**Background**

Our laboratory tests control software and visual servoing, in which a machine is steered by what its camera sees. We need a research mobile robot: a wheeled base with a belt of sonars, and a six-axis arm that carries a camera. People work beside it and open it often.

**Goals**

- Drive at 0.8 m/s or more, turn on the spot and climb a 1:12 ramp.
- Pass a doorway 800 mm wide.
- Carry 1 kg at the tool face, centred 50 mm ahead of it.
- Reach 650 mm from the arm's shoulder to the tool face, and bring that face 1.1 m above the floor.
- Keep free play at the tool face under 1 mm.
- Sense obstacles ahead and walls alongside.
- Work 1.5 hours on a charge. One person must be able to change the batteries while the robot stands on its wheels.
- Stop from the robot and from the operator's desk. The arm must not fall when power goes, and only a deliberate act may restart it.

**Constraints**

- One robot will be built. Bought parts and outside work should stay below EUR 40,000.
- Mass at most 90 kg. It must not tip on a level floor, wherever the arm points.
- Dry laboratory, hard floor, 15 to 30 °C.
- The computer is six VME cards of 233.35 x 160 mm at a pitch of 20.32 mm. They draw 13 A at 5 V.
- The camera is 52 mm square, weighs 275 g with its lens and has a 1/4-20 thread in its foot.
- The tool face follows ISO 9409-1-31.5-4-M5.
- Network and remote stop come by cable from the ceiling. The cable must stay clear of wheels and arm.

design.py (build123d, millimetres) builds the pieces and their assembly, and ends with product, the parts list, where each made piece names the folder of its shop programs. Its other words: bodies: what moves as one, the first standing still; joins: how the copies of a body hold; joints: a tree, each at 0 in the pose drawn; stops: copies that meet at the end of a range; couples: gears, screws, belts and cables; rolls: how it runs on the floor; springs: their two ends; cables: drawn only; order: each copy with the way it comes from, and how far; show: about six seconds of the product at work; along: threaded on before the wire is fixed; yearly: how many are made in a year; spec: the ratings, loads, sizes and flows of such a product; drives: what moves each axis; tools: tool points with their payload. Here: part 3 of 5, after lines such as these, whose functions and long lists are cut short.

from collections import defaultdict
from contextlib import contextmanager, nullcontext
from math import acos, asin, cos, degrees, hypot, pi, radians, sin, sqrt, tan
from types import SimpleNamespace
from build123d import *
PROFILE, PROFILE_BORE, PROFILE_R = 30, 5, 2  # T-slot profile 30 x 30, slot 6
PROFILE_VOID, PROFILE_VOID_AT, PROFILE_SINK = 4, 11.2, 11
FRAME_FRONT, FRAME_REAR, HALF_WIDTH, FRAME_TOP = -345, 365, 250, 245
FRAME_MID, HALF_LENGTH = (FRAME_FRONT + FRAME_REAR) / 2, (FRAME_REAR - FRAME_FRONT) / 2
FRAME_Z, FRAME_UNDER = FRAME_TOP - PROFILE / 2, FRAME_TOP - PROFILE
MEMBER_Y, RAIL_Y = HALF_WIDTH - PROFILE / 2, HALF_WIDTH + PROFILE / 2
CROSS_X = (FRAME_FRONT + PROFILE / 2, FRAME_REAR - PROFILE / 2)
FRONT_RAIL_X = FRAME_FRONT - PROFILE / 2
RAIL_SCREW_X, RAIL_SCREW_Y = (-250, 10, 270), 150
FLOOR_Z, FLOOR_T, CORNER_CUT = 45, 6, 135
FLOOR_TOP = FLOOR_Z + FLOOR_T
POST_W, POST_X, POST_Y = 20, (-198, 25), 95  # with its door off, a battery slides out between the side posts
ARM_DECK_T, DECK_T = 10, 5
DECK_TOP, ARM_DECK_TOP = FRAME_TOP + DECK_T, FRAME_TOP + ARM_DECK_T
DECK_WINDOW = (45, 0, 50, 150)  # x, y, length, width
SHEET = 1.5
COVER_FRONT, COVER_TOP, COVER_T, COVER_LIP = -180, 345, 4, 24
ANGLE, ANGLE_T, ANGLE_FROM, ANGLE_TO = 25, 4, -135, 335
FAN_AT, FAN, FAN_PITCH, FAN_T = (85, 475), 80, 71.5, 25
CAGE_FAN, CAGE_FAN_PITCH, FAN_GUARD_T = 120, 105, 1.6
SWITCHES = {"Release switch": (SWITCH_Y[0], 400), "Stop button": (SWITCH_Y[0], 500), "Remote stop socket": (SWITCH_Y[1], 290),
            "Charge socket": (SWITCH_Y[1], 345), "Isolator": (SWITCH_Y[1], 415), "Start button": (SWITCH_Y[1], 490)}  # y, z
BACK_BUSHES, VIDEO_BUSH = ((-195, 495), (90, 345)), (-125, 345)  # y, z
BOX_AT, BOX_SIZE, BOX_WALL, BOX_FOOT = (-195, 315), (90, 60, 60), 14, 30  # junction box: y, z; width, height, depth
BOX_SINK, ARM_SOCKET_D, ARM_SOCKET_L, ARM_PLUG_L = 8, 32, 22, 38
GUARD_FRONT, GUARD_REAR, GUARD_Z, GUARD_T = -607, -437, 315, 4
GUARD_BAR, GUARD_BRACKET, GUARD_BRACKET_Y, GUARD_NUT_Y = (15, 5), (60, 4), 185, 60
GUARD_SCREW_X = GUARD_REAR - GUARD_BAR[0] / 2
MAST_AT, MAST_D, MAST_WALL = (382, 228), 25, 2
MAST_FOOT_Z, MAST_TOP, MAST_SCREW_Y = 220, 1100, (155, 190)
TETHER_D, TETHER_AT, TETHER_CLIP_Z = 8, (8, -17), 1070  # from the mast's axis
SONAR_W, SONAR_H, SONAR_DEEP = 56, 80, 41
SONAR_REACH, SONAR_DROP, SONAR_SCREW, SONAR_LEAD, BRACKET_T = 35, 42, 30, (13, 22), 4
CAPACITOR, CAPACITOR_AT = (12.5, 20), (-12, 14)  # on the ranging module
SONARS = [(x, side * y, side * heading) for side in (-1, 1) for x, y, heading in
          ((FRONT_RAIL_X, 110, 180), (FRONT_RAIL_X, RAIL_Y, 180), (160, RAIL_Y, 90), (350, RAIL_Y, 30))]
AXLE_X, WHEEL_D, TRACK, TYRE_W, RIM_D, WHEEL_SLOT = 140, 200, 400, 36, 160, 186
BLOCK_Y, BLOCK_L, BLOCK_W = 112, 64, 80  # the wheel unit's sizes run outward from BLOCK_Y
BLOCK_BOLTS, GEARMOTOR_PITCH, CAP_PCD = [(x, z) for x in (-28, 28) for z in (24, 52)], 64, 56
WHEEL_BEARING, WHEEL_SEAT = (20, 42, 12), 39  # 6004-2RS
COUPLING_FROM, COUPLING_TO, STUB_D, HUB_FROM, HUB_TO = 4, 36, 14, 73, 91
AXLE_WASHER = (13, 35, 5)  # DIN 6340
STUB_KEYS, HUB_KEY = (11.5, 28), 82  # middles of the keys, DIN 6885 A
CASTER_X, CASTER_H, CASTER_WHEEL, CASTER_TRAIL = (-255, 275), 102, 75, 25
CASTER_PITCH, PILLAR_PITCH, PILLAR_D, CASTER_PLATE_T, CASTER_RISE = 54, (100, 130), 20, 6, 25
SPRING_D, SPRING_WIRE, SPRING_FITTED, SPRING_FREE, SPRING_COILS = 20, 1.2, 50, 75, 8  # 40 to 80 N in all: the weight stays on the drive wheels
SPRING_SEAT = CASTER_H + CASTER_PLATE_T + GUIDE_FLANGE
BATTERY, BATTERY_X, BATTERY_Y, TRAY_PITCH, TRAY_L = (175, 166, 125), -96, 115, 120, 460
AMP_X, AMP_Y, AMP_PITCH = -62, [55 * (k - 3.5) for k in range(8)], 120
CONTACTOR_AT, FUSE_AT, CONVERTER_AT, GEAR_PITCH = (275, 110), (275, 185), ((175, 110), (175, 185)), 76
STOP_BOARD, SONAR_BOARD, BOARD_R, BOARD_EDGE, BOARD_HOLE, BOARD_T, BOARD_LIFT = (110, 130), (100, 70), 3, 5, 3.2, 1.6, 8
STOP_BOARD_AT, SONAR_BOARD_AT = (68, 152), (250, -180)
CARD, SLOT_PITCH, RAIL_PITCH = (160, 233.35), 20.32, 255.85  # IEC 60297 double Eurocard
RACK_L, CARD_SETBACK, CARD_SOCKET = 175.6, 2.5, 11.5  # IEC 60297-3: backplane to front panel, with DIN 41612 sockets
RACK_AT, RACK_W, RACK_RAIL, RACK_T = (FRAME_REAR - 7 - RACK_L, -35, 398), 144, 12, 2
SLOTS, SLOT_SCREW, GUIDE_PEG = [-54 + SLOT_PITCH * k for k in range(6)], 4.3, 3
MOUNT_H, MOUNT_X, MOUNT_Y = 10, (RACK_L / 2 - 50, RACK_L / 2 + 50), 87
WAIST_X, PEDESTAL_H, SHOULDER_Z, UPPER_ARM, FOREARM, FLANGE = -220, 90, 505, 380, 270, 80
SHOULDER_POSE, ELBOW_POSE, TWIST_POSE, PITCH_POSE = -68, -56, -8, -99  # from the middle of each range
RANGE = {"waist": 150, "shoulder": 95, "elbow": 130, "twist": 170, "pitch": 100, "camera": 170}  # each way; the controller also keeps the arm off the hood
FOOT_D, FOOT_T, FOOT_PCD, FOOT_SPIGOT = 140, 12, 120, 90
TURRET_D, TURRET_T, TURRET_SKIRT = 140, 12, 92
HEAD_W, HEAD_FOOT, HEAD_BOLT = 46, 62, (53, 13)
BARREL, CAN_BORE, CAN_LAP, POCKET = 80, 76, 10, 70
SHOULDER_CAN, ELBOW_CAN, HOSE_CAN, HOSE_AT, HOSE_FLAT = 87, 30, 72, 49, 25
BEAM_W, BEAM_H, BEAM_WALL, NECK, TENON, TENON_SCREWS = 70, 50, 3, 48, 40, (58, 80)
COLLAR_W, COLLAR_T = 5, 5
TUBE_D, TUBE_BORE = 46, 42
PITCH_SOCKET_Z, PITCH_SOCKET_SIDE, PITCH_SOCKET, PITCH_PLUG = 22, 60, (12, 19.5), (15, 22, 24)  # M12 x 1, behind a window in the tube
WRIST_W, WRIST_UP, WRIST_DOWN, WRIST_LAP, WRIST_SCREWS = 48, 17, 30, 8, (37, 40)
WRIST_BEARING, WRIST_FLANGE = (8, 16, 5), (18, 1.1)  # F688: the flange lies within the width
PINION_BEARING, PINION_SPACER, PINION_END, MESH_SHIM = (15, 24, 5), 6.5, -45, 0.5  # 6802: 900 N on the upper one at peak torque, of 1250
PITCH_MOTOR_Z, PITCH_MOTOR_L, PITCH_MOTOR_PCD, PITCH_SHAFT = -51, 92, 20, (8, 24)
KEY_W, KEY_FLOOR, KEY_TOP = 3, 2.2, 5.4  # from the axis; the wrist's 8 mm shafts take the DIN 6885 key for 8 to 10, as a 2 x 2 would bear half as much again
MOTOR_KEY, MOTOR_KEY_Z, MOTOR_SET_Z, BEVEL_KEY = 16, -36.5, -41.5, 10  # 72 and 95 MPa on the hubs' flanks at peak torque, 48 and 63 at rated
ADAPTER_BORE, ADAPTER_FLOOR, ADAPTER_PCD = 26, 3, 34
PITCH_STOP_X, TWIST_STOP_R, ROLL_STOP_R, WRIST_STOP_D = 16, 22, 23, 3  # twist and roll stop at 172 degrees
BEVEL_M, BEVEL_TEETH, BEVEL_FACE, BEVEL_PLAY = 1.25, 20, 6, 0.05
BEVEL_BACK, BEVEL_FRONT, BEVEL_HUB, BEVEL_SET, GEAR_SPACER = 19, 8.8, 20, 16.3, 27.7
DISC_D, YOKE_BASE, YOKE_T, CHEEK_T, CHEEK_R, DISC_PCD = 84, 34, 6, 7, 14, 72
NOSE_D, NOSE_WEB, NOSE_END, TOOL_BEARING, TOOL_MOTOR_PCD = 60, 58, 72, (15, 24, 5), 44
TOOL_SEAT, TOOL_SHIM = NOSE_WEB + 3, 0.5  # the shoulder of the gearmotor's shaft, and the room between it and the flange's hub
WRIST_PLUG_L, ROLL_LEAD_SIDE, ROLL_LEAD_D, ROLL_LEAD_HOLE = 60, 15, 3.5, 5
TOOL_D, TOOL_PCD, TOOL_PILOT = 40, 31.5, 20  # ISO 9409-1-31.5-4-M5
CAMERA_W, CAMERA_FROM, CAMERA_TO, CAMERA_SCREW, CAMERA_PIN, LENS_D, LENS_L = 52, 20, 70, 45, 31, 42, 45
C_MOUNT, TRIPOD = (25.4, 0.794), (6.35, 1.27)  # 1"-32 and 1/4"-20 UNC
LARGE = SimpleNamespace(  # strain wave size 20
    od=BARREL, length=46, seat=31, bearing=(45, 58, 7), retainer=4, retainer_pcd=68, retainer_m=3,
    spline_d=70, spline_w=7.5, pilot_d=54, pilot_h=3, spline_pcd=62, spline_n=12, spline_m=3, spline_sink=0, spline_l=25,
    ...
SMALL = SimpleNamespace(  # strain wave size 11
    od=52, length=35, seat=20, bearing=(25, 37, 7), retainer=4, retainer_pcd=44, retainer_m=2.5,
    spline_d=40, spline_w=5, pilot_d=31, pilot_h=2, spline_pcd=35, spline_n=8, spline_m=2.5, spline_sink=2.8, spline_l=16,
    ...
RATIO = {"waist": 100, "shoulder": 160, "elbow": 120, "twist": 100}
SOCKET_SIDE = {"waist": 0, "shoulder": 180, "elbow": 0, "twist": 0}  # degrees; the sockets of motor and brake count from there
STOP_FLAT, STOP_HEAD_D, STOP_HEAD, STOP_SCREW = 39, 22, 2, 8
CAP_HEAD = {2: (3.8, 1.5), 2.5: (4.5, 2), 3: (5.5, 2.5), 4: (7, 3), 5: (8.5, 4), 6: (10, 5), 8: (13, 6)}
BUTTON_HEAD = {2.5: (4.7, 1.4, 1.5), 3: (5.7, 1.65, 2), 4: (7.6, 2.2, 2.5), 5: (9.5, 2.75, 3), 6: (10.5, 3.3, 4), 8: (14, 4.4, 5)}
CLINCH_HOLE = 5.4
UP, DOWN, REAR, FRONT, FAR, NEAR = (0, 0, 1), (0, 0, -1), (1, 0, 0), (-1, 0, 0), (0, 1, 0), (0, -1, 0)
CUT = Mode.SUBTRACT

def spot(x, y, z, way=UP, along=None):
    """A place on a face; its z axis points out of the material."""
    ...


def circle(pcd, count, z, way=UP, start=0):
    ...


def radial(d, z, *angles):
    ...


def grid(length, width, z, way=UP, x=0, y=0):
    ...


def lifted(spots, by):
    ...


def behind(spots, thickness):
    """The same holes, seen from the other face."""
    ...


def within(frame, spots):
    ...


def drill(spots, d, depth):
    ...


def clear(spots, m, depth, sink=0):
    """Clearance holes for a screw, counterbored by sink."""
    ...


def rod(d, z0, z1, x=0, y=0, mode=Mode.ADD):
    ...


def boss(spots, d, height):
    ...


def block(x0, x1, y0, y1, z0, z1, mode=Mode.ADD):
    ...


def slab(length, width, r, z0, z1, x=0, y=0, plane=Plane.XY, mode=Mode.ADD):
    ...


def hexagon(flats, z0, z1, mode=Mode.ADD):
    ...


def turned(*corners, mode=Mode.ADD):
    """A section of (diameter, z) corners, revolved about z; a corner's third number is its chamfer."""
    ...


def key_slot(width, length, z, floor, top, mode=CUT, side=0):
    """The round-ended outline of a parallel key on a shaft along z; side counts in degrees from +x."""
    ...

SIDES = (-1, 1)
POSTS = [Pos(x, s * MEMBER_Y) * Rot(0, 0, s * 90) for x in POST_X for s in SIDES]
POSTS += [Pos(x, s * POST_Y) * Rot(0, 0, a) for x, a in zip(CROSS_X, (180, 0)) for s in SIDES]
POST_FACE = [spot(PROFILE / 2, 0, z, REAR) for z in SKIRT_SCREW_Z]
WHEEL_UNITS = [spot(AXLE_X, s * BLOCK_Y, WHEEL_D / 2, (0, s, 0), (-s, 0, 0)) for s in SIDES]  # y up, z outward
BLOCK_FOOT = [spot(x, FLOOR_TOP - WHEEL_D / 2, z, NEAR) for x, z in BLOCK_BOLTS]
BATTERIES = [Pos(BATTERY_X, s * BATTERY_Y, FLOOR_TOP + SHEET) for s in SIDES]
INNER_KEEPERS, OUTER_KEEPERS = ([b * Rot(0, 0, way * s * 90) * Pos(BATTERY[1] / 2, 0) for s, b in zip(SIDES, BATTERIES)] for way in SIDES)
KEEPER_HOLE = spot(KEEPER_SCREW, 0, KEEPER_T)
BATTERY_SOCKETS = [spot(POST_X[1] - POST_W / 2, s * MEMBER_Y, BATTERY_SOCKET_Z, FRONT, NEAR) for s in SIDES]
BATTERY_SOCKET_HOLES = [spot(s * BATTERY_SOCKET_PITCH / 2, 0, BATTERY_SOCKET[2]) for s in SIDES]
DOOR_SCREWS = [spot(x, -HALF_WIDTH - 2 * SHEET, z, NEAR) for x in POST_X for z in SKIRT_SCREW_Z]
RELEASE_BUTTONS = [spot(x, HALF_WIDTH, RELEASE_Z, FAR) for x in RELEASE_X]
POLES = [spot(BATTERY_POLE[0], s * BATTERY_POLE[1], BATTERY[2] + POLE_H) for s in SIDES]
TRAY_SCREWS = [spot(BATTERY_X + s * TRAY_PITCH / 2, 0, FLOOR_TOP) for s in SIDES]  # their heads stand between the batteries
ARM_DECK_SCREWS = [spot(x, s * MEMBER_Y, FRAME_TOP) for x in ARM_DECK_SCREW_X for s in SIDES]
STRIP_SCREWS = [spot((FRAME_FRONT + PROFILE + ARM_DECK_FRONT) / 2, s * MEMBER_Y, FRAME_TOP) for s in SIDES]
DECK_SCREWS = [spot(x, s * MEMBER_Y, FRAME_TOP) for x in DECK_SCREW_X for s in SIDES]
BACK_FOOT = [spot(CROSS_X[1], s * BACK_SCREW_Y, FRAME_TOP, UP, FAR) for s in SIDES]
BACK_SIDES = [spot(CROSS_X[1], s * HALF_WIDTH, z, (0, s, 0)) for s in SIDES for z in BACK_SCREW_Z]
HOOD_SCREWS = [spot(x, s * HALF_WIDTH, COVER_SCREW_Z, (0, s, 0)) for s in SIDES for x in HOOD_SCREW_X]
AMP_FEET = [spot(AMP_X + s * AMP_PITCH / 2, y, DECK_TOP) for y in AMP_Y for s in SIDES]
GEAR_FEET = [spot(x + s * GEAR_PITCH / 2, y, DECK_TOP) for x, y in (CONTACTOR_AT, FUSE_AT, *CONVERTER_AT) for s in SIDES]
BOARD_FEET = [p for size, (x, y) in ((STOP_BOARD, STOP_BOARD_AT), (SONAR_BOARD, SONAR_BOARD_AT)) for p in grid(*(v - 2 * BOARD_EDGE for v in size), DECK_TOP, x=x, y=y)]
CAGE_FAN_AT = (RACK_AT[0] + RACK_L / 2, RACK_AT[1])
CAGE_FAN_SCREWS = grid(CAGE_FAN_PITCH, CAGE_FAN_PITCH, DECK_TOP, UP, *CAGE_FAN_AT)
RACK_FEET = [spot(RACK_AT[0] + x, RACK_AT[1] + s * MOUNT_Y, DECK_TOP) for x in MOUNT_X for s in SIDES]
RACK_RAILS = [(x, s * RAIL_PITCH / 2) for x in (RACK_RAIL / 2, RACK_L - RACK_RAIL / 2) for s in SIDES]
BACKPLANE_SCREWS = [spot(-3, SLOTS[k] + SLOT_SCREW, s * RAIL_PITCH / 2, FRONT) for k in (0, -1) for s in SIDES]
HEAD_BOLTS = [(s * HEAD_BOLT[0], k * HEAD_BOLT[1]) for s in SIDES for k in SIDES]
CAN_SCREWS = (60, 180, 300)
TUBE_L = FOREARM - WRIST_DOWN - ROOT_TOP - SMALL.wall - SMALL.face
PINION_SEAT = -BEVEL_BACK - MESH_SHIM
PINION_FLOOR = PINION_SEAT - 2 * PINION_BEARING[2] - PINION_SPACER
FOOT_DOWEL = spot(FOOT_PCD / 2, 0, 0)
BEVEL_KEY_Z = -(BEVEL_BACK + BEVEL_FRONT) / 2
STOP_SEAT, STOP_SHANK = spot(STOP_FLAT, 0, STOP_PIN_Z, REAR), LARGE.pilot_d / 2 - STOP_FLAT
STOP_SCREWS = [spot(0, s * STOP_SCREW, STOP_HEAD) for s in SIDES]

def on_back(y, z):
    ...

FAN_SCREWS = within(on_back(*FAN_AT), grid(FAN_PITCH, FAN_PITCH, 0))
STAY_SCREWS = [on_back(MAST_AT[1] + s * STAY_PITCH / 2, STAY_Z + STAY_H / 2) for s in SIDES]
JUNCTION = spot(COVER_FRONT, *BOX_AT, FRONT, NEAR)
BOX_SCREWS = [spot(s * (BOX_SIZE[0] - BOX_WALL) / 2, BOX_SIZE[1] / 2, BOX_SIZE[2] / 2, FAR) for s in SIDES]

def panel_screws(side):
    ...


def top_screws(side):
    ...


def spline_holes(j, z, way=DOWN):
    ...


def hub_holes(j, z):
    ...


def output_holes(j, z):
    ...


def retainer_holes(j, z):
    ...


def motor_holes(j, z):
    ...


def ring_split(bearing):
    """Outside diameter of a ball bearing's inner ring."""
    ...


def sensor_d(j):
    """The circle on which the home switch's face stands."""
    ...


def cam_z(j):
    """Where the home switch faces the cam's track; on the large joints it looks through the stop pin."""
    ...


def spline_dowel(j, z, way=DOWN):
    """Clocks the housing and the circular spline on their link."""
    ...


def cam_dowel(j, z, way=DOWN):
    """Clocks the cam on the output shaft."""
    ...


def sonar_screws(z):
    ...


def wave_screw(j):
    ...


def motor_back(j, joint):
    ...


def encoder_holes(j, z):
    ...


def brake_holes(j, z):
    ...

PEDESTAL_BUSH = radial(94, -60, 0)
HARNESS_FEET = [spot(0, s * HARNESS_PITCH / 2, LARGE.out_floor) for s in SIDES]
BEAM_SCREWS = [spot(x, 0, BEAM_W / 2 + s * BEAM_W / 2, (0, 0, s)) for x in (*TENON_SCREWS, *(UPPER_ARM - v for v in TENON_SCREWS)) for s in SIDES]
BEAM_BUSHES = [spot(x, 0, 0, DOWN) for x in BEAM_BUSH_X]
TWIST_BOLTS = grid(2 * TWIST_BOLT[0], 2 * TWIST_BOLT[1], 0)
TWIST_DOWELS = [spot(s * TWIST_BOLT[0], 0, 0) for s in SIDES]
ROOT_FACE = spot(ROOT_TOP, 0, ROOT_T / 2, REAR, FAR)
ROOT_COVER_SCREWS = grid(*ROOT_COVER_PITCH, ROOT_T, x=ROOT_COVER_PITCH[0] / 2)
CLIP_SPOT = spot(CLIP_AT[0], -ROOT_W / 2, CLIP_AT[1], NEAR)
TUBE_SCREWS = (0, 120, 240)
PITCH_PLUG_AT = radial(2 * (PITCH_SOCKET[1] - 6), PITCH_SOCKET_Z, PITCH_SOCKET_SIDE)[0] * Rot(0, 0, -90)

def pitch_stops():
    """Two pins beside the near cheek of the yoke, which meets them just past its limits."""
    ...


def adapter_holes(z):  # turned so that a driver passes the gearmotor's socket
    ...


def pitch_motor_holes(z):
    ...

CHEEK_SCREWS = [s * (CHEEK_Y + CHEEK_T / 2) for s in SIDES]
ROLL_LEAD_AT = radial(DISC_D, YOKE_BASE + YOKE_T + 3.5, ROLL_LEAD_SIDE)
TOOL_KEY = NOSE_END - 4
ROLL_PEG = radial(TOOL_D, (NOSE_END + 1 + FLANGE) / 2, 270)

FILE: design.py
# ---------------------------------------------------------------- bought parts of the wrist
def make_mitre_gear(bearing):  # apex at the origin; its back bears on that bearing's inner ring
    pitch, c, bore, step = BEVEL_M * BEVEL_TEETH / 2, sqrt(0.5), WRIST_BEARING[0], ring_split(bearing) - 0.2
    virtual, toe, root = pitch / c, 1 - BEVEL_FACE * c / pitch, -1.25 * BEVEL_M

    def heel(h, across=0.0):
        return Vector(pitch + h * c, across, -pitch + h * c)

    def flank(h):
        pressure = acos(min(1, virtual * cos(radians(20)) / (virtual + h)))
        angle = (pi * BEVEL_M - BEVEL_PLAY) / 2 / 2 / virtual + tan(radians(20)) - radians(20) - tan(pressure) + pressure
        return (virtual + h) * sin(angle)

    heights = [root - 0.3, -0.8 * BEVEL_M, -0.4 * BEVEL_M, 0, 0.5 * BEVEL_M, BEVEL_M]
    section = [heel(h, flank(h)) for h in heights] + [heel(h, -flank(h)) for h in heights[::-1]]
    tooth = Solid.make_loft([Wire.make_polygon([p * k for p in section]) for k in (1, toe)], ruled=True)
    rim, back, nose, dish = heel(root), heel(root - 0.6), heel(root) * toe, heel(root - 0.6) * toe
    with BuildPart() as part:
        turned((bore, -BEVEL_BACK), (step, -BEVEL_BACK), (step, 0.5 - BEVEL_BACK), (BEVEL_HUB, 0.5 - BEVEL_BACK), (BEVEL_HUB, back.Z),
               *[(2 * p.X, p.Z) for p in (back, rim, nose, dish)], (bore + 5, dish.Z), (bore + 5, -BEVEL_FRONT), (bore, -BEVEL_FRONT))
        with PolarLocations(0, BEVEL_TEETH):
            add(tooth)
        block(-KEY_W / 2, KEY_W / 2, 0, KEY_TOP, -BEVEL_BACK, -BEVEL_FRONT, CUT)
        drill(radial(BEVEL_HUB, -BEVEL_SET, 0), 3, BEVEL_HUB / 2)
    return part.part


PITCH_SOCKET_AT = radial(2 * PITCH_SOCKET[1], PITCH_SOCKET_Z - TUBE_L - WRIST_DOWN - PITCH_MOTOR_Z, PITCH_SOCKET_SIDE)


def make_pitch_gearmotor():  # gearbox, motor, brake and encoder
    with BuildPart() as part:
        turned((0, -PITCH_MOTOR_L), (22, -PITCH_MOTOR_L, 0.5), (22, -84), (26, -84), (26, -68), (25, -68), (25, -30), (26, -30), (26, 0, 0.3), (13.98, 0), (13.98, 2, 0.3),
               (PITCH_SHAFT[0] + 0.05, 2), (PITCH_SHAFT[0] + 0.05, -8), (12.2, -8), (12.2, -14), (0, -14))
        boss(lifted(PITCH_SOCKET_AT, -10), PITCH_SOCKET[0], 10)  # keyed socket
        drill(pitch_motor_holes(0), 2.5, 6)
    return part.part


def make_pitch_shaft():
    d, end = PITCH_SHAFT[0] - 0.02, PITCH_SHAFT[1]
    with BuildPart() as part:
        turned((0, -13.9), (12.1, -13.9), (12.1, -8.1), (d, -8.1), (d, end, 0.3), (0, end))
        key_slot(KEY_W, MOTOR_KEY, MOTOR_KEY_Z - PITCH_MOTOR_Z, KEY_FLOOR, d)
    return part.part


def make_wrist_outer_ring():
    (_, outer, width), (flange, thick), inner = WRIST_BEARING, WRIST_FLANGE, ring_split(WRIST_BEARING) + 0.1
    with BuildPart() as part:
        turned((inner, 0), (outer, 0, 0.3), (outer, width - thick), (flange, width - thick), (flange, width), (inner, width))
    return part.part


def make_tool_gearmotor():
    with BuildPart() as part:
        turned((0, NOSE_WEB - 25), (38, NOSE_WEB - 25, 0.5), (38, NOSE_WEB - 3), (50, NOSE_WEB - 3), (50, NOSE_WEB), (20.98, NOSE_WEB), (20.98, NOSE_WEB + 2, 0.3),
               (12.05, NOSE_WEB + 2), (12.05, NOSE_WEB - 4), (18.2, NOSE_WEB - 4), (18.2, NOSE_WEB - 9), (0, NOSE_WEB - 9))
        clear(circle(TOOL_MOTOR_PCD, 3, NOSE_WEB), 2.5, 3)
    return part.part


def make_tool_shaft():
    end = FLANGE - 5.5
    with BuildPart() as part:
        turned((0, NOSE_WEB - 8.9), (18.1, NOSE_WEB - 8.9), (18.1, NOSE_WEB - 4.1), (12, NOSE_WEB - 4.1), (12, TOOL_SEAT), (7.98, TOOL_SEAT), (7.98, end, 0.3), (0, end))
        key_slot(2, 8, TOOL_KEY, 2.8, 6)
        rod(4, end - 8, end, mode=CUT)
    return part.part


def make_wrist_plug():
    with BuildPart() as part:
        turned((0, -4.5), (4, -4.5), (4, 0), (7, 0), (7, 12), (6, 12), (6, 14), (7, 14), (7, WRIST_PLUG_L - 8), (5, WRIST_PLUG_L), (0, WRIST_PLUG_L))
    return part.part


def make_lead_sleeve():  # on the rim of the wrist's disc; it lines the whole hole
    stem, length = ROLL_LEAD_HOLE + 0.08, 16
    with BuildPart() as part:
        turned((ROLL_LEAD_D, -length), (stem, -length, 0.3), (stem, 0), (10, 0), (10, 4), (6, 7), (ROLL_LEAD_D, 7))
    return part.part


def make_camera():
    half = CAMERA_W / 2
    with BuildPart() as part:
        slab(CAMERA_W, CAMERA_W, 9, CAMERA_FROM, CAMERA_TO - 4)
        turned((0, CAMERA_TO - 4), (46, CAMERA_TO - 4), (46, CAMERA_TO, 1), (0, CAMERA_TO))
        rod(C_MOUNT[0], CAMERA_TO - 17.5, CAMERA_TO, mode=CUT)
        rod(10, CAMERA_FROM - 8, CAMERA_FROM, 0, -14)  # second video socket, not used
        boss([spot(half, 12, CAMERA_TO - 22, REAR)], 9, 4)  # lock screw of the back focus
        boss([spot(3 - half, 19, CAMERA_FROM + 22, FRONT)], 9, 12)  # socket for supply and video
        drill([spot(-half, 0, CAMERA_SCREW, FRONT)], TRIPOD[0], 7)
        drill([spot(-half, 0, CAMERA_PIN, FRONT)], 3.1, 5)
    return part.part


def make_lens():
    d = LENS_D
    with BuildPart() as part:
        turned((0, -4), (C_MOUNT[0], -4), (C_MOUNT[0], 0), (32, 0), (32, 4), (d - 3, 4, 0.5), (d - 3, 13), (d, 13, 0.5), (d, 20, 0.5), (d - 3, 20), (d - 3, 25), (d, 25, 0.5),
               (d, 36, 0.5), (d - 2, 36), (d - 2, LENS_L, 0.5), (d - 6, LENS_L), (26, LENS_L - 4.5), (26, LENS_L - 5), (28.1, LENS_L - 5), (28.1, LENS_L - 6), (0, LENS_L - 6))
    return part.part


def make_lens_glass():
    with BuildPart() as part:
        with BuildSketch(Plane.XZ):
            with BuildLine():
                Polyline((0, 3), (0, 0), (14, 0), (14, 1), (12.5, 1))
                RadiusArc((12.5, 1), (0, 3), -40)
            make_face()
        revolve(axis=Axis.Z)
    return part.part


def make_cable_clip():
    with BuildPart() as part:
        boss([spot(-6, 13, 8.5, REAR)], 15, 12)
        block(-6, 6, -6, 13, 0, 1.5)
        drill([spot(6, 13, 8.5, REAR)], 10.5, 12)
        clear([spot(0, 0, 1.5)], 4, 1.5)
    return part.part


# ---------------------------------------------------------------- fasteners
def shank(m, length):
    return (0, -length), (m, -length, 0.12 * m), (m, 0)


def make_cap_screw(m, length):
    head, socket = CAP_HEAD[m]
    with BuildPart() as part:
        turned(*shank(m, length), (head, 0), (head, m, 0.1 * m), (0, m))
        hexagon(socket, 0.45 * m, m, CUT)
    return part.part


def make_button_screw(m, length):
    head, high, socket = BUTTON_HEAD[m]
    with BuildPart() as part:
        turned(*shank(m, length), (head, 0), (head, 0.15 * high), (0.9 * head, 0.4 * high), (0.7 * head, 0.75 * high), (1.2 * socket, high), (0, high))
        hexagon(socket, 0.3 * high, high, CUT)
    return part.part


def make_set_screw(m, length):
    with BuildPart() as part:
        turned(*shank(m, length), (0, 0))
        hexagon(m / 2, -0.39 * length, 0, CUT)
    return part.part


def make_thumb_screw():
    with BuildPart() as part:
        turned(*shank(5, 10), (10, 0), (10, 7.5), (20, 7.5, 0.4), (20, 11.5, 0.4), (0, 11.5))
    return part.part


def make_camera_screw():
    with BuildPart() as part:
        turned(*shank(TRIPOD[0], 12.7), (11, 0), (11, 3.4, 1.5), (0, 3.4))
        hexagon(4, 1, 3.4, CUT)
    return part.part


def make_dowel(d, length):
    with BuildPart() as part:
        turned((0, 0), (d, 0, 0.1 * d), (d, length, 0.1 * d), (0, length))
    return part.part


def make_washer(bore, outer, thickness):
    with BuildPart() as part:
        turned((bore, 0), (outer, 0), (outer, thickness), (bore, thickness))
    return part.part


def make_axle_nut():
    with BuildPart() as part:
        hexagon(18, 0, 10.8)
        turned((12, 10.8), (16.9, 10.8), (14.4, 14.4), (12, 14.4))
        rod(12, 0, 14.4, mode=CUT)
    return part.part


def make_guard_nut():
    with BuildPart() as part:
        hexagon(7, 0, 3.2)
        rod(4, 0, 3.2, mode=CUT)
    return part.part


def make_clinch_nut():
    with BuildPart() as part:
        turned((4, -0.9), (CLINCH_HOLE, -0.9), (CLINCH_HOLE, 0), (7.9, 0), (7.9, 2), (4, 2))
    return part.part


def make_t_nut(m):  # x along the slot, z = 0 the profile's face
    with BuildPart() as part:
        block(-7, 7, -6.6, 6.6, -5.8, -2.5)
        block(-7, 7, -2.9, 2.9, -2.5, -0.7)
        rod(m, -6, 0, mode=CUT)
    return part.part


WAIST = Pos(WAIST_X, 0, ARM_DECK_TOP + PEDESTAL_H)
TURRET = WAIST * Pos(0, 0, LARGE.face)
SHOULDER = spot(WAIST_X, -HEAD_W / 2, SHOULDER_Z, NEAR, UP)
BEAM = SHOULDER * Rot(0, 0, SHOULDER_POSE) * Pos(0, 0, LARGE.face)
ELBOW = BEAM * Pos(UPPER_ARM, 0, 0) * Rot(180, 0, 0)
ROOT = ELBOW * Rot(0, 0, ELBOW_POSE) * Pos(0, 0, LARGE.face)
TWIST = ROOT * ROOT_FACE * Pos(0, 0, SMALL.wall)
TUBE = TWIST * Rot(0, 0, TWIST_POSE) * Pos(0, 0, SMALL.face)
WRIST = TUBE * Pos(0, 0, TUBE_L + WRIST_DOWN)
PITCH = WRIST * Rot(0, PITCH_POSE, 0)
PINION = WRIST * Rot(0, 0, PITCH_POSE + 90 + 180 / BEVEL_TEETH)
TOOL = PITCH * Pos(0, 0, FLANGE)
HOSE_ENDS = (JUNCTION * Pos(0, 0, BOX_SIZE[2]), BEAM * spot(-HOSE_FLAT, 0, BEAM_W + HOSE_AT, FRONT))
SONAR_PIVOTS = [Pos(x, y, FRAME_TOP) * Rot(0, 0, heading) for x, y, heading in SONARS]
SONAR_FRAMES = [p * spot(SONAR_REACH, 0, -SONAR_DROP, REAR) for p in SONAR_PIVOTS]
RACK = Pos(*RACK_AT)
HERE = Location()

# ---------------------------------------------------------------- every copy, in the order of assembly
places, bodies, joins, order = defaultdict(list), defaultdict(list, base=[]), [], []
benches = [order]
joints, couples, drives, stops, springs = [], [], [], [], []


def axis(frame, way=UP):
    return tuple(round(v, 6) + 0 for v in (frame * Pos(*way)).position - frame.position)


def copy(piece, place, on):
    places[piece].append(place)
    bodies[on].append(f"{piece}-{len(places[piece])}")
    return bodies[on][-1]


def put(piece, where=HERE, way=None, travel=60, on="base", press=None, glue=None):
    """Copies of a piece; each comes along its own z axis, unless a way is given."""
    steps, names = defaultdict(list), []
    for place in where if isinstance(where, list) else [where]:
        names.append(copy(piece, place, on))
        steps[way or axis(place)].append(names[-1])
        joins.extend([names[-1], host, how] for host, how in ((press, "press"), (glue, "glue")) if host)
    benches[-1].extend({"put": group, "from": w, "travel": travel} for w, group in steps.items())
    return names if isinstance(where, list) else names[0]


def unit(parts, place, way, travel=60):
    """A bought unit: its parts, each with the body that carries it, go in together."""
    names = [copy(piece, place, on) for piece, on in parts]
    benches[-1].append({"put": names, "from": way, "travel": travel})
    return names


@contextmanager
def aside(name, way, travel):
    benches.append([])
    yield
    steps = benches.pop()
    benches[-1].extend([{"group": name, "steps": steps}, {"put": ["@" + name], "from": way, "travel": travel}])


def screw(kind, m, length, spots, on="base"):
    return put(f"{kind} screw M{m}x{length}", spots, travel=length + 5, on=on)


def hinge(name, on, moves, frame, way=UP, pose=0):
    joints.append({"name": name, "type": "hinge", "on": on, "moves": moves, "at": tuple(frame.position), "axis": axis(frame, way)})
    if name in RANGE:
        joints[-1]["range"] = [-RANGE[name] - pose, RANGE[name] - pose]


def wheel_unit(side, frame):
    wheel, out, back = f"{side} wheel", axis(frame), axis(frame, DOWN)

    def key(piece, z, floor):
        put(piece, frame * Pos(floor, 0, z), axis(frame, REAR), 15, wheel)

    with aside(f"{side} wheel unit", UP, 180):
        put("Bearing block", frame)
        for k in range(2):
            unit([("Wheel bearing outer", "base"), ("Wheel bearing inner", wheel)], frame * Pos(0, 0, WHEEL_SEAT + k * WHEEL_BEARING[2]), out)
        put("Bearing cap", frame)
        screw("Button", 4, 12, within(frame, circle(CAP_PCD, 4, BLOCK_L + 4, start=45)))
        with aside(f"{side} axle", back, 120):
            put("Axle", frame, on=wheel)
            key("Key 5x12", STUB_KEYS[1], STUB_D / 2 - 3)
            put("Coupling", frame, back, on=wheel)
        put("Axle spacer", frame, on=wheel)
        key("Key 6x14", HUB_KEY, WHEEL_BEARING[0] / 2 - 3.5)
        with aside(f"{side} gearmotor", back, 40):
            motor = unit([("Wheel gearmotor", "base"), ("Wheel shaft", wheel)], frame, back)
            key("Key 5x12", STUB_KEYS[0], STUB_D / 2 - 3)
        screw("Cap", 5, 16, within(frame, grid(GEARMOTOR_PITCH, GEARMOTOR_PITCH, -8, DOWN)))
    screw("Button", 8, 20, lifted(within(frame, BLOCK_FOOT), FLOOR_T))
    hinge(wheel, "base", wheel, Pos(AXLE_X, out[1] * TRACK / 2, WHEEL_D / 2), NEAR)
    drives.append({"joint": wheel, "by": motor, "rated": 7, "peak": 7, "speed": 573, "brake": True})  # the gearmotor could give 20; its amplifier is set to 7, so that no stop tips the robot


def fit_wheel(side, frame):
    wheel = f"{side} wheel"
    with aside(f"{side} tyre", axis(frame), 110):
        hub = put("Wheel hub", frame, on=wheel)
        put("Tyre", frame, on=wheel, glue=hub)  # bonded band
    put("Axle washer", frame * Pos(0, 0, HUB_TO), on=wheel)
    put("Axle nut", frame * Pos(0, 0, HUB_TO + AXLE_WASHER[2]), on=wheel)

def caster(end, x, sprung):
    carrier, frame = f"{end} caster plate" if sprung else "base", Pos(x, 0)
    feet = grid(*PILLAR_PITCH, FLOOR_TOP, x=x)
    put("Spring post" if sprung else "Caster pillar", feet)
    with aside(f"{end} caster", UP, 180):
        plate = put("Caster plate", frame * Pos(0, 0, CASTER_H), on=carrier)
        bushes = put("Caster bush", feet, travel=70, on=carrier, press=plate) if sprung else []
        unit([("Caster mount", carrier), ("Caster fork", f"{end} caster fork")], frame, DOWN)
        roller = frame * spot(CASTER_TRAIL, 0, CASTER_WHEEL / 2, FAR)
        benches[-1][-1]["put"].append(copy("Caster wheel", roller, f"{end} caster wheel"))
        screw("Button", 6, 10, grid(CASTER_PITCH, CASTER_PITCH, CASTER_H - 4, DOWN, x), carrier)
    screw("Button", 6, 12 if sprung else 16, behind(feet, FLOOR_T))  # tightened with the plate on
    if sprung:
        seats = grid(*PILLAR_PITCH, SPRING_SEAT, x=x)
        for name, seat in zip(put("Caster spring", seats), seats):
            springs.append({"copy": name, "from": [carrier, tuple(seat.position)], "to": ["base", tuple(seat.position + (0, 0, SPRING_FITTED))]})
        caps = put("Spring cap", lifted(seats, SPRING_FITTED))
        screw("Button", 6, 16, lifted(seats, SPRING_FITTED + 4))
        joints.append({"name": "caster spring", "type": "slide", "on": "base", "moves": carrier, "at": (x, 0, CASTER_H), "axis": UP, "range": [0, CASTER_RISE]})
        stops.extend({"joint": "caster spring", "at": at, "between": [bushes[0], other]} for at, other in ((0, "Floor plate-1"), (CASTER_RISE, caps[0])))
    else:
        tops = grid(*PILLAR_PITCH, CASTER_H + CASTER_PLATE_T, x=x)
        put("Washer M6", tops)
        screw("Button", 6, 12, lifted(tops, 2))
    hinge(f"{end} swivel", carrier, f"{end} caster fork", frame * Pos(0, 0, CASTER_H - 15))
    hinge(f"{end} caster", f"{end} caster fork", f"{end} caster wheel", roller, DOWN)


def fit_batteries():
    """They go in last, as they are changed: each from its side, with its poles covered and fused, and its own lead and plug."""
    for s, battery, keeper, socket in zip(SIDES, BATTERIES, OUTER_KEEPERS, BATTERY_SOCKETS):
        with aside("near battery" if s < 0 else "far battery", (0, s, 0), 260):
            put("Battery", battery)
            put("Pole cover", battery * POLES[0], travel=20)
            put("Pole fuse", battery * POLES[1], travel=20)
        put("Battery keeper", keeper, (0, s, 0), 120)
        put("Thumb screw", keeper * KEEPER_HOLE, travel=15)
        put("Battery plug", socket, UP, 20)
        door = Pos(sum(POST_X) / 2, 0) * Rot(0, 0, 90 + s * 90) * Pos(-sum(POST_X) / 2, 0)
        put("Battery door", door, (0, s, 0))
        screw("Button", 4, 10, within(door, DOOR_SCREWS))


def build_chassis():
    put("Floor plate")
    put("Post", POSTS[:2] + POSTS[4:])
    for side, post, socket in zip(("near", "far"), POSTS[2:4], BATTERY_SOCKETS):
        with aside(f"{side} socket post", UP, 60):
            put("Socket post", post)
            put("Battery socket", socket)
            screw("Cap", 3, 20, within(socket, BATTERY_SOCKET_HOLES))
    screw("Button", 6, 16, [p * spot(0, 0, FLOOR_Z, DOWN) for p in POSTS])
    for side, frame in zip(("left", "right"), WHEEL_UNITS):
        wheel_unit(side, frame)
    caster("front", CASTER_X[0], False)
    caster("rear", CASTER_X[1], True)
    put("Battery tray", Pos(BATTERY_X, 0, FLOOR_TOP))
    screw("Cap", 5, 8, lifted(TRAY_SCREWS, SHEET))
    put("Battery keeper", INNER_KEEPERS)
    screw("Button", 5, 10, [keeper * KEEPER_HOLE for keeper in INNER_KEEPERS])

    def post_screws(posts):
        screw("Cap", 6, 30, [p * Pos(0, 0, FRAME_TOP - PROFILE_SINK) for p in posts])

    put("Cross member", [Pos(x, 0, FRAME_Z) * Rot(0, 0, 90) for x in CROSS_X])
    put("T-nut M6", [spot(FRAME_FRONT, s * RAIL_SCREW_Y, FRAME_Z, FRONT) for s in SIDES], FAR, 400)
    mast_screws = [spot(FRAME_REAR, y, FRAME_Z, REAR) for y in MAST_SCREW_Y]
    put("T-nut M5", BACK_FOOT + mast_screws, FAR, 410)
    post_screws(POSTS[4:])
    members = put("Side member", [Pos(FRAME_MID, s * MEMBER_Y, FRAME_Z) * Rot(0, 0, 90 + s * 90) for s in SIDES])
    put("T-nut M5", STRIP_SCREWS, FRONT, 60)
    put("T-nut M6", ARM_DECK_SCREWS + [spot(x, s * HALF_WIDTH, FRAME_Z, (0, s, 0)) for x in RAIL_SCREW_X for s in SIDES], REAR, 660)
    put("T-nut M5", DECK_SCREWS, REAR, 500)
    post_screws(POSTS[:4])
    screw("Cap", 6, 30, [spot(x, s * (HALF_WIDTH - PROFILE_SINK), FRAME_Z, (0, s, 0)) for x in CROSS_X for s in SIDES])
    for side, frame in zip(("left", "right"), WHEEL_UNITS):
        fit_wheel(side, frame)
    put("Front skirt", Pos(FRAME_MID, 0) * Rot(0, 0, 180), FRONT, 170)
    put("Skirt", Pos(FRAME_MID, 0), REAR, 360)
    screw("Button", 4, 8, [p * s for p in POSTS[4:] for s in lifted(POST_FACE, SHEET)])

    front = FRAME_FRONT - PROFILE
    guard_screws = [spot(front, s * GUARD_BRACKET_Y, FRAME_Z, FRONT) for s in SIDES]
    put("Front rail", Pos(FRONT_RAIL_X, 0, FRAME_Z) * Rot(0, 0, -90))
    put("T-nut M5", guard_screws + [spot(x, y, FRAME_TOP, UP, FAR) for x, y, _ in SONARS if abs(y) < RAIL_Y], FAR, 460)
    screw("Cap", 6, 25, [spot(front + PROFILE_SINK, s * RAIL_SCREW_Y, FRAME_Z, FRONT) for s in SIDES])
    rails = put("Side rail", [Pos(0, s * RAIL_Y, FRAME_Z) * Rot(90 + s * 90, 0, 0) for s in SIDES], UP)
    put("T-nut M5", [spot(x, y, FRAME_TOP) for x, y, _ in SONARS if abs(y) == RAIL_Y], REAR, 750)
    screw("Cap", 6, 25, [spot(x, s * (HALF_WIDTH + PROFILE - PROFILE_SINK), FRAME_Z, (0, s, 0)) for x in RAIL_SCREW_X for s in SIDES])
    for s, rail in zip(SIDES, rails):
        put("Profile cap", [spot(front, s * RAIL_Y, FRAME_Z, FRONT), spot(FRAME_REAR, s * RAIL_Y, FRAME_Z, REAR)], travel=15, press=rail)
    put("Profile cap", spot(FRAME_REAR, -MEMBER_Y, FRAME_Z, REAR), travel=15, press=members[0])
    return mast_screws, guard_screws


CARDS = ["Processor card", "Frame grabber card", "Image card", "Axis card", "Axis card", "IO card"]


def build_electronics():
    with aside("deck", UP, 60):
        put("Window liner", Pos(*DECK_WINDOW[:2], DECK_TOP), travel=15, press=put("Deck"))
        put("Cage fan", Pos(*CAGE_FAN_AT, FRAME_TOP), DOWN)  # blows up between the cards; the fan in the hood's back draws the warm air out
        put("Cage fan guard", spot(*CAGE_FAN_AT, FRAME_TOP - FAN_T, DOWN), travel=20)
        screw("Button", 4, 35, behind(CAGE_FAN_SCREWS, DECK_T + FAN_T + FAN_GUARD_T))
    put("Near angle")
    put("Far angle")
    screw("Button", 5, 16, lifted(DECK_SCREWS, DECK_T + ANGLE_T))
    put("Amplifier", [Pos(AMP_X, y, DECK_TOP) for y in AMP_Y])
    put("Contactor", Pos(*CONTACTOR_AT, DECK_TOP))
    put("Fuse block", Pos(*FUSE_AT, DECK_TOP))
    for piece, place in zip(("Logic converter", "Camera converter"), CONVERTER_AT):
        put(piece, Pos(*place, DECK_TOP))
    screw("Button", 4, 8, lifted(AMP_FEET + GEAR_FEET, 3))
    put("Board spacer", BOARD_FEET)
    put("Stop board", Pos(*STOP_BOARD_AT, DECK_TOP + BOARD_LIFT))
    put("Sonar board", Pos(*SONAR_BOARD_AT, DECK_TOP + BOARD_LIFT))
    screw("Button", 3, 6, lifted(BOARD_FEET, BOARD_LIFT + BOARD_T))
    put("Rubber mount", RACK_FEET)
    with aside("card cage", UP, 100):
        put("Rack side", RACK * Pos(RACK_L / 2, 0))
        rails = put("Rack rail", [RACK * Pos(x, 0, z) for x, z in RACK_RAILS], NEAR)
        put("Rack side", RACK * Pos(RACK_L / 2, 0) * Rot(0, 0, 180), NEAR)
        screw("Button", 4, 10, [RACK * spot(x, s * (RACK_W / 2 + RACK_T), z, (0, s, 0)) for x, z in RACK_RAILS for s in SIDES])
        for k, s in enumerate(SIDES):
            guides = put("Card guide", [RACK * spot(RACK_L / 2, y, s * (RAIL_PITCH - RACK_RAIL) / 2, (0, 0, -s)) for y in SLOTS], travel=20)
            joins.extend([guide, rail, "snap"] for guide in guides for rail in rails[k::2])
        put("Backplane", RACK, FRONT)
        screw("Cap", 2.5, 8, within(RACK, BACKPLANE_SCREWS))
        for piece, y in zip(CARDS, SLOTS):
            put(piece, RACK * Pos(0, y), REAR, 180)
        screw("Cap", 2.5, 8, [RACK * spot(RACK_L + 2.5, y + SLOT_SCREW, s * RAIL_PITCH / 2, REAR) for y in SLOTS for s in SIDES])
    screw("Button", 4, 6, lifted(RACK_FEET, MOUNT_H + RACK_T))


def build_covers(mast_screws):
    with aside("hood back", REAR, 60):
        back = put("Hood back")
        put("Clinch nut", behind(BACK_SIDES, 2 * SHEET), travel=10, press=back)
        put("Mast stay", way=REAR)
        screw("Button", 4, 8, behind(STAY_SCREWS, SHEET))
        put("Fan", on_back(*FAN_AT) * Pos(0, 0, -SHEET), FRONT)
        screw("Button", 4, 35, FAN_SCREWS)
        put("Fan guard", behind([on_back(*FAN_AT)], SHEET + FAN_T), travel=20)
        put("Guard nut", lifted(behind(FAN_SCREWS, SHEET + FAN_T), FAN_GUARD_T), travel=15)
    put("Button screw M5x14", lifted(BACK_FOOT, DECK_T + SHEET), travel=305)
    for piece, at in SWITCHES.items():
        put(piece, on_back(*at))
        put("Panel nut", behind([on_back(*at)], SHEET), travel=35 if "socket" in piece else 45)
    put("Bush 12", on_back(*VIDEO_BUSH), press=back)
    put("Bush 22", [on_back(*p) for p in BACK_BUSHES], press=back)
    for s, piece in zip(SIDES, ("Near panel", "Far panel")):
        with aside(piece.lower(), UP, 120):
            panel = put(piece)
            put("Clinch nut", behind(top_screws(s), COVER_T + SHEET), travel=10, press=panel)
            if s < 0:
                put("Arm socket", JUNCTION)
                put("Arm socket nut", behind([JUNCTION], SHEET), travel=30)
            else:
                put("Release button", RELEASE_BUTTONS, travel=30)
                put("Button nut", behind(RELEASE_BUTTONS, SHEET), travel=30)
        screw("Button", 4, 6, panel_screws(s))
    put("Box foot")
    put("Arm plug", JUNCTION, travel=30)
    with aside("junction box", FRONT, 60):
        put("Junction box", JUNCTION)
        put("Hose fitting", HOSE_ENDS[0])
    screw("Cap", 6, 90, lifted(within(JUNCTION, BOX_SCREWS), -BOX_SINK))
    put("Front strip")
    screw("Button", 5, 10, lifted(STRIP_SCREWS, COVER_T))
    put("Top cover")
    screw("Button", 4, 10, top_screws(-1) + top_screws(1))
    put("Hood", travel=310)
    screw("Button", 4, 6, HOOD_SCREWS + BACK_SIDES)
    put("Mast foot", way=REAR)
    screw("Button", 5, 20, lifted(mast_screws, 12))
    mast = put("Mast", Pos(*MAST_AT, MAST_FOOT_Z), travel=310)
    joins.append([put("Tether clip", Pos(*MAST_AT, TETHER_CLIP_Z)), mast, "clamp"])
    put("Mast plug", Pos(*MAST_AT, MAST_TOP), press=mast)
    screw("Set", 5, 5, [spot(MAST_AT[0] + MAST_D / 2 + 5, MAST_AT[1], z, REAR) for z in (FRAME_Z, FRAME_TOP + 10)])


def build_drive(joint, j, frame, pose, parent, child, rated, peak, speed):
    """Motor, reducer and bearings of one joint, on the link whose drive seat lies at frame."""
    name, size = joint.capitalize(), "" if j is LARGE else "Twist "
    rotor, out = f"{joint} rotor", frame * Rot(0, 0, pose)
    ahead, back = axis(frame), axis(frame, DOWN)

    def sized(piece):
        return (size + piece).capitalize()

    with aside(f"{joint} motor", back, 130):
        motor = unit([(f"{name} motor", parent), (f"{name} rotor", rotor)], frame, back)
        tail = frame * Pos(0, 0, motor_back(j, joint)) * Rot(0, 0, SOCKET_SIDE[joint])
        joins.append([unit([(sized("brake"), parent), (sized("brake disc"), rotor)], tail, back)[1], motor[1], "glue"])
        screw("Cap", j.brake_m, j.brake_l, within(tail, brake_holes(j, j.brake_sink - j.brake[1])), parent)
        tail = tail * Pos(0, 0, -j.brake[1])
        joins.append([unit([(sized("encoder"), parent), (sized("code wheel"), rotor)], tail, back)[1], motor[1], "glue"])
        screw("Cap", 2, 16 if j is LARGE else 12, within(tail, encoder_holes(j, -j.encoder[1])), parent)
    screw("Cap", j.motor_m, j.motor_l, within(frame, motor_holes(j, -j.relief - j.motor_sink)), parent)
    wave = put(f"{name} wave generator", frame, on=rotor)
    screw("Set", *j.wave_screw, within(frame, lifted(wave_screw(j), j.shaft / 2 - 0.5 + j.wave_screw[1] - j.wave_d / 2)), rotor)
    put(f"{name} circular spline", frame, on=parent)
    with aside(f"{joint} gear", ahead, 40):
        housing = put("Gear housing" if j is LARGE else "Twist housing", frame, on=parent)
        for k in range(2):
            unit([(sized("bearing outer"), parent), (sized("bearing inner"), child)], frame * Pos(0, 0, j.seat + k * j.bearing[2]), ahead)
        put(sized("retainer"), frame, on=parent)
        screw("Button", j.retainer_m, 8, within(frame, retainer_holes(j, j.length + j.retainer - 2)), parent)
        if j is SMALL:
            put("Dowel 3x12", frame * Pos(-TWIST_STOP_R, 0, j.length - 5), travel=15, on=parent, press=housing)
        put(sized("bearing shim"), frame * Pos(0, 0, j.seat + 2 * j.bearing[2]), on=child)
        shaft = put("Output shaft" if j is LARGE else "Twist shaft", out, on=child)
        put(f"Dowel {j.clock}x{j.cam_dowel[2]}", within(out, cam_dowel(j, j.seat + j.cam_dowel[2] / 2)), travel=40, on=child, press=shaft)
        put(f"{name} cam", out, back, on=child)
        cup = put(f"{name} flexspline", out, back, on=child)
        screw("Cap", j.hub_m, j.hub_l, within(out, hub_holes(j, j.hub_from)), child)
        put("Dowel 4x10" if j is LARGE else "Dowel 3x8", out * Pos(-j.out_pcd / 2, 0, j.face - j.dowel - 1), on=child, press=shaft)
        put(f"Dowel {j.clock}x{j.clock_l}", within(frame, spline_dowel(j, j.clock_in)), travel=25, on=parent, press=housing)
        with aside(f"{joint} stop", axis(frame, REAR), 30) if j is LARGE else nullcontext():
            if j is LARGE:
                put("Stop pin", frame * STOP_SEAT, on=parent)
            put("Home switch", within(frame, radial(sensor_d(j), cam_z(j), 0)), travel=30, on=parent)
            put("Switch nut", within(frame, radial(2 * (STOP_FLAT + STOP_HEAD) if j is LARGE else j.od, cam_z(j), 0)), travel=20, on=parent)
        if j is LARGE:
            screw("Button", 3, 6, within(frame * STOP_SEAT, STOP_SCREWS), parent)
    screw("Cap", j.spline_m, j.spline_l, within(frame, spline_holes(j, j.spline_sink - j.wall)), parent)
    hinge(joint, parent, child, frame * Pos(0, 0, j.seat + j.bearing[2]), pose=pose)
    hinge(rotor, parent, rotor, frame * Pos(0, 0, -j.wall))
    couples.append({"follows": rotor, "drive": joint, "ratio": -RATIO[joint], "between": [wave, cup], "unit": True})
    drives.append({"joint": joint, "by": motor, "rated": rated, "peak": peak, "speed": speed, "brake": True})


def fit_link(piece, j, frame, on):
    name = put(piece, frame, on=on)
    screw("Cap", j.out_m, j.out_l, within(frame, output_holes(j, j.out_floor)), on)
    return name


def fit_can(piece, frame, travel, on):
    name = put(piece, frame, travel=travel, on=on)
    screw("Button", 3, 5, within(frame, radial(BARREL, CAN_LAP / 2, *CAN_SCREWS)), on)
    return name


def build_pedestal():
    put("Dowel 4x20", Pos(WAIST_X, 0, FRAME_TOP) * FOOT_DOWEL, press=put("Arm deck"))
    screw("Button", 6, 16, lifted(ARM_DECK_SCREWS, ARM_DECK_T))
    with aside("pedestal", UP, 40):
        put("Bush 8", within(WAIST, PEDESTAL_BUSH), travel=15, press=put("Pedestal", WAIST))
        build_drive("waist", LARGE, WAIST, 0, "base", "turret", 12, 36, 90)
    screw("Cap", 6, 20, within(WAIST, circle(FOOT_PCD, 6, FOOT_T - PEDESTAL_H, start=30)))


SHOULDER_CAN_AT = SHOULDER * Pos(0, 0, -HEAD_W) * Rot(180, 0, 0)


def build_arm():
    turret = put("Turret", TURRET, travel=100, on="turret")
    screw("Cap", LARGE.out_m, LARGE.out_l, within(TURRET, output_holes(LARGE, LARGE.out_floor)), "turret")
    put("Dowel 4x20", [TURRET * Pos(s * HEAD_BOLT[0], 0, 2) for s in SIDES], on="turret", press=turret)
    put("Shoulder head", SHOULDER, UP, on="turret")
    screw("Cap", 6, 20, [TURRET * Pos(x, y, TURRET_T + FOOT_T) for x, y in HEAD_BOLTS], "turret")
    build_drive("shoulder", LARGE, SHOULDER, SHOULDER_POSE, "turret", "upper arm", 40, 80, 60)
    can = fit_can("Shoulder can", SHOULDER_CAN_AT, 90, "turret")
    put("Bush 12", within(SHOULDER_CAN_AT, radial(BARREL, SHOULDER_CAN / 2, 0)), on="turret", press=can)

    hub = fit_link("Shoulder hub", LARGE, BEAM, "upper arm")
    beam = put("Upper arm", BEAM, axis(BEAM, REAR), on="upper arm", glue=hub)
    for x in (NECK, UPPER_ARM - NECK - COLLAR_T):
        put("Arm collar", BEAM * Pos(x, 0, 0), axis(BEAM, REAR), UPPER_ARM - x, "upper arm", glue=beam)
    put("Bush 22", within(BEAM, BEAM_BUSHES), travel=15, on="upper arm", press=beam)
    with aside("elbow", axis(BEAM, REAR), 60):
        put("Elbow hub", ELBOW, on="upper arm", glue=beam)
        build_drive("elbow", LARGE, ELBOW, ELBOW_POSE, "upper arm", "forearm", 15, 45, 90)
        fit_can("Elbow can", ELBOW * Pos(0, 0, -BEAM_W) * Rot(180, 0, 0), 40, "upper arm")
    screw("Button", 5, 12, within(BEAM, BEAM_SCREWS), "upper arm")
    put("Harness block", BEAM * Pos(0, 0, LARGE.out_floor) * Rot(0, 0, 90), travel=80, on="upper arm")
    screw("Button", 4, 8, within(BEAM, lifted(HARNESS_FEET, 3)), "upper arm")
    fit_can("Hose can", BEAM * Pos(0, 0, BEAM_W), 40, "upper arm")
    put("Hose fitting", HOSE_ENDS[1], on="upper arm")

    root = fit_link("Forearm root", LARGE, ROOT, "forearm")
    put("Dowel 3x10", within(ROOT * ROOT_FACE, lifted(TWIST_DOWELS, -5)), on="forearm", press=root)
    with aside("twist drive", axis(TWIST), 80):
        put("Twist plate", TWIST, on="forearm")
        build_drive("twist", SMALL, TWIST, TWIST_POSE, "forearm", "wrist", 3, 8, 120)
    screw("Cap", 3, 20, within(TWIST, TWIST_BOLTS), "forearm")
    put("Root cover", ROOT, on="forearm")  # after motor, brake and encoder are plugged
    screw("Button", 3, 6, within(ROOT, lifted(ROOT_COVER_SCREWS, SHEET)), "forearm")
    put("Cable clip", ROOT * CLIP_SPOT, on="forearm")
    screw("Button", 4, 8, [ROOT * CLIP_SPOT * Pos(0, 0, 1.5)], "forearm")
    fit_link("Forearm tube", SMALL, TUBE, "wrist")


def build_wrist():
    along, up = axis(WRIST), axis(PITCH, REAR)
    with aside("wrist head", along, 125):
        head = put("Wrist head", WRIST, on="wrist")
        put("Dowel 4x10", within(WRIST, lifted(pitch_stops(), -5)), travel=15, on="wrist", press=head)
        gear_key = Rot(0, 0, 90) * Pos(KEY_FLOOR, 0, BEVEL_KEY_Z)
        with aside("pinion shaft", along, 60):  # the bearings go onto it by their inner rings, and then into the head by their outer ones
            stub = put("Pinion shaft", PINION, on="pitch pinion")
            for z in (PINION_FLOOR, PINION_SEAT - PINION_BEARING[2]):
                outer, inner = unit([("Pinion bearing outer", "wrist"), ("Pinion bearing inner", "pitch pinion")], WRIST * Pos(0, 0, z), along)
                joins.extend([[inner, stub, "press"], [outer, head, "press"]])
                if z == PINION_FLOOR:
                    put("Pinion spacer", WRIST * Pos(0, 0, z + PINION_BEARING[2]), on="wrist")
            put("Mesh shim", PINION * Pos(0, 0, PINION_SEAT), on="pitch pinion")  # peeled until the mesh has BEVEL_PLAY
            put("Key 3x10", PINION * gear_key, axis(PINION, FAR), 10, "pitch pinion")
        pinion = put("Mitre pinion", PINION, on="pitch pinion")
        put("Set screw M3x6", within(PINION, radial(WRIST_BEARING[0] + 12, -BEVEL_SET, 0)), travel=25, on="pitch pinion")
        face = Pos(0, 0, PITCH_MOTOR_Z)
        with aside("pitch drive", axis(WRIST, DOWN), 40):
            put("Pitch adapter", WRIST, on="wrist")
            with aside("pitch gearmotor", axis(WRIST, DOWN), 40):
                motor = [copy("Pitch gearmotor", WRIST * face, "wrist"), copy("Pitch shaft", PINION * face, "pitch pinion")]
                benches[-1].append({"put": motor, "from": axis(WRIST, DOWN), "travel": 40})
                put("Key 3x16", PINION * Pos(KEY_FLOOR, 0, MOTOR_KEY_Z), axis(PINION, REAR), 20, "pitch pinion")
            screw("Cap", 2.5, 8, within(WRIST, pitch_motor_holes(PITCH_MOTOR_Z + ADAPTER_FLOOR)), "wrist")
        screw("Cap", 3, 20, within(WRIST, adapter_holes(PITCH_MOTOR_Z)), "wrist")
        put("Set screw M3x4", within(PINION, radial(2 * (KEY_FLOOR + KEY_W + 4), MOTOR_SET_Z, 0)), travel=20, on="pitch pinion")
        shaft = PITCH * Rot(90, 0, 0)
        for s in SIDES[::-1]:
            seat = WRIST * spot(0, s * BEVEL_BACK, 0, (0, s, 0))
            joins.append([unit([("Wrist bearing outer", "wrist"), ("Wrist bearing inner", "yoke")], seat, axis(seat), 20)[0], head, "press"])
            if s > 0:
                with aside("mitre gear", along, 60):
                    gear = put("Mitre gear", shaft, on="yoke")
                    put("Key 3x10", shaft * gear_key, travel=20, on="yoke")
                put("Gear spacer", shaft * Pos(0, 0, BEVEL_BACK - GEAR_SPACER), travel=40, on="yoke")
        put("Yoke", PITCH, on="yoke")
        put("Yoke shim", [WRIST * spot(0, s * WRIST_W / 2, 0, (0, s, 0)) for s in SIDES], along, 30, "yoke")  # between inner ring and cheek, peeled to slide in
        put("Wrist shaft", shaft, travel=80, on="yoke")
        flat = WRIST_BEARING[0] / 2 - 0.5
        screw("Set", 3, 6, within(shaft, radial(2 * (flat + 6), -BEVEL_SET, 0)), "yoke")
        screw("Set", 4, 10, [PITCH * spot(flat + 10, y, 0, REAR) for y in CHEEK_SCREWS], "yoke")
        put("Wrist cover", WRIST * Pos(0, 0, WRIST_UP), on="wrist")
        screw("Button", 2.5, 6, within(WRIST, grid(*WRIST_SCREWS, WRIST_UP + SHEET)), "wrist")
    screw("Button", 3, 6, within(TUBE, radial(TUBE_D, TUBE_L - WRIST_LAP / 2, *TUBE_SCREWS)), "wrist")
    put("Pitch plug", TUBE * PITCH_PLUG_AT, travel=20, on="wrist")
    put("Wrist plug", PITCH * spot(0, CHEEK_SCREWS[1], -CHEEK_R, DOWN), on="yoke")
    hinge("pitch", "wrist", "yoke", WRIST, FAR, PITCH_POSE)
    hinge("pitch pinion", "wrist", "pitch pinion", WRIST * Pos(0, 0, PINION_FLOOR + PINION_BEARING[2]))
    couples.append({"follows": "pitch pinion", "drive": "pitch", "ratio": 1, "between": [pinion, gear]})
    drives.append({"joint": "pitch", "by": motor, "rated": 3, "peak": 4.5, "speed": 120, "brake": True})

    ahead, back = axis(PITCH), axis(PITCH, DOWN)
    with aside("tool drive", ahead, 40):
        housing = put("Tool housing", PITCH, on="yoke")
        inners = []
        for k in (2, 1):
            outer, inner = unit([("Tool bearing outer", "yoke"), ("Tool bearing inner", "camera")], PITCH * Pos(0, 0, NOSE_END - k * TOOL_BEARING[2]), ahead)
            joins.append([outer, housing, "press"])
            inners.append(inner)
        put("Dowel 3x12", PITCH * Pos(0, ROLL_STOP_R, NOSE_END - 6), travel=20, on="yoke", press=housing)
        with aside("tool flange", ahead, 40):  # pressed in while a tube can back the inner rings from behind
            flange = put("Tool flange", PITCH, on="camera")
            put("Dowel 5x10", TOOL * Pos(TOOL_PCD / 2, 0, -5), on="camera", press=flange)
            put("Dowel 3x10", within(PITCH, lifted(ROLL_PEG, -5)), travel=15, on="camera", press=flange)
        joins.extend([inner, flange, "press"] for inner in inners)
        with aside("tool gearmotor", back, 50):
            motor = unit([("Tool gearmotor", "yoke"), ("Tool shaft", "camera")], PITCH, back)
            put("Tool shim", PITCH * Pos(0, 0, TOOL_SEAT), on="camera")  # peeled to its room, so that the flange's screw draws on no bearing
            put("Key 2x8", PITCH * Pos(2.8, 0, TOOL_KEY), up, 10, "camera")
        screw("Cap", 2.5, 8, within(PITCH, circle(TOOL_MOTOR_PCD, 3, NOSE_WEB - 3, DOWN)), "yoke")
        put("Wide washer M4", TOOL * Pos(0, 0, -5), on="camera")
        screw("Button", 4, 8, [TOOL * Pos(0, 0, -4)], "camera")
        put("Lead sleeve", within(PITCH, ROLL_LEAD_AT), travel=25, on="yoke", press=housing)
    screw("Cap", 3, 12, within(PITCH, circle(DISC_PCD, 4, YOKE_BASE + YOKE_T + 7, start=45)), "yoke")
    hinge("camera", "yoke", "camera", PITCH * Pos(0, 0, NOSE_END - TOOL_BEARING[2]))
    drives.append({"joint": "camera", "by": motor, "rated": 1, "peak": 2.5, "speed": 120, "brake": False})

    bracket = put("Camera bracket", TOOL, on="camera")
    screw("Cap", 5, 12, within(TOOL, circle(TOOL_PCD, 4, 6, start=45)), "camera")
    put("Dowel 3x10", TOOL * spot(-CAMERA_W / 2 - 6, 0, CAMERA_PIN, REAR), on="camera", press=bracket)
    put("Camera", TOOL, up, on="camera")
    put("Camera screw", TOOL * spot(-CAMERA_W / 2 - 7, 0, CAMERA_SCREW, FRONT), travel=20, on="camera")
    put("Lens", TOOL * Pos(0, 0, CAMERA_TO), on="camera")
    benches[-1][-1]["put"].append(copy("Lens glass", TOOL * Pos(0, 0, CAMERA_TO + LENS_L - 6), "camera"))


def build_sonars(guard_screws):
    for k, (pivot, frame) in enumerate(zip(SONAR_PIVOTS, SONAR_FRAMES)):
        with aside(f"sonar {k + 1}", UP, 100):
            holder = put("Sonar holder", frame)
            put("Transducer", frame, axis(frame, DOWN), glue=holder)
            with aside(f"module {k + 1}", axis(frame, DOWN), 60):
                module = put("Ranging module", frame)
                joins.append([put("Sonar capacitor", frame * Pos(*CAPACITOR_AT, 5 + BOARD_T)), module, "solder"])
            box = put("Sonar box", frame)
            put("Bush 8", frame * spot(SONAR_LEAD[0], SONAR_H / 2, SONAR_LEAD[1], FAR), press=box)
            put("Sonar bracket", pivot, axis(frame, DOWN))
            screw("Cap", 4, 45, within(frame, sonar_screws(SONAR_DEEP)))
    screw("Button", 5, 10, lifted(SONAR_PIVOTS, BRACKET_T))
    put("Guard bracket", [Pos(0, s * GUARD_BRACKET_Y) for s in SIDES], FRONT)
    screw("Button", 5, 10, lifted(guard_screws, GUARD_BRACKET[1]))
    put("Hose guard", Pos(0, 0, GUARD_Z))
    put("Guard bar", Pos(0, 0, GUARD_Z + GUARD_T))
    screw("Button", 4, 14, [spot(GUARD_SCREW_X, s * y, GUARD_Z + GUARD_T + GUARD_BAR[1]) for s in SIDES for y in (GUARD_NUT_Y, GUARD_BRACKET_Y)])
    put("Guard nut", [spot(GUARD_SCREW_X, s * GUARD_NUT_Y, GUARD_Z, DOWN) for s in SIDES], travel=15)


MAST_SCREWS, GUARD_SCREWS = build_chassis()
build_electronics()
build_pedestal()
build_covers(MAST_SCREWS)
build_arm()
build_wrist()
build_sonars(GUARD_SCREWS)
fit_batteries()
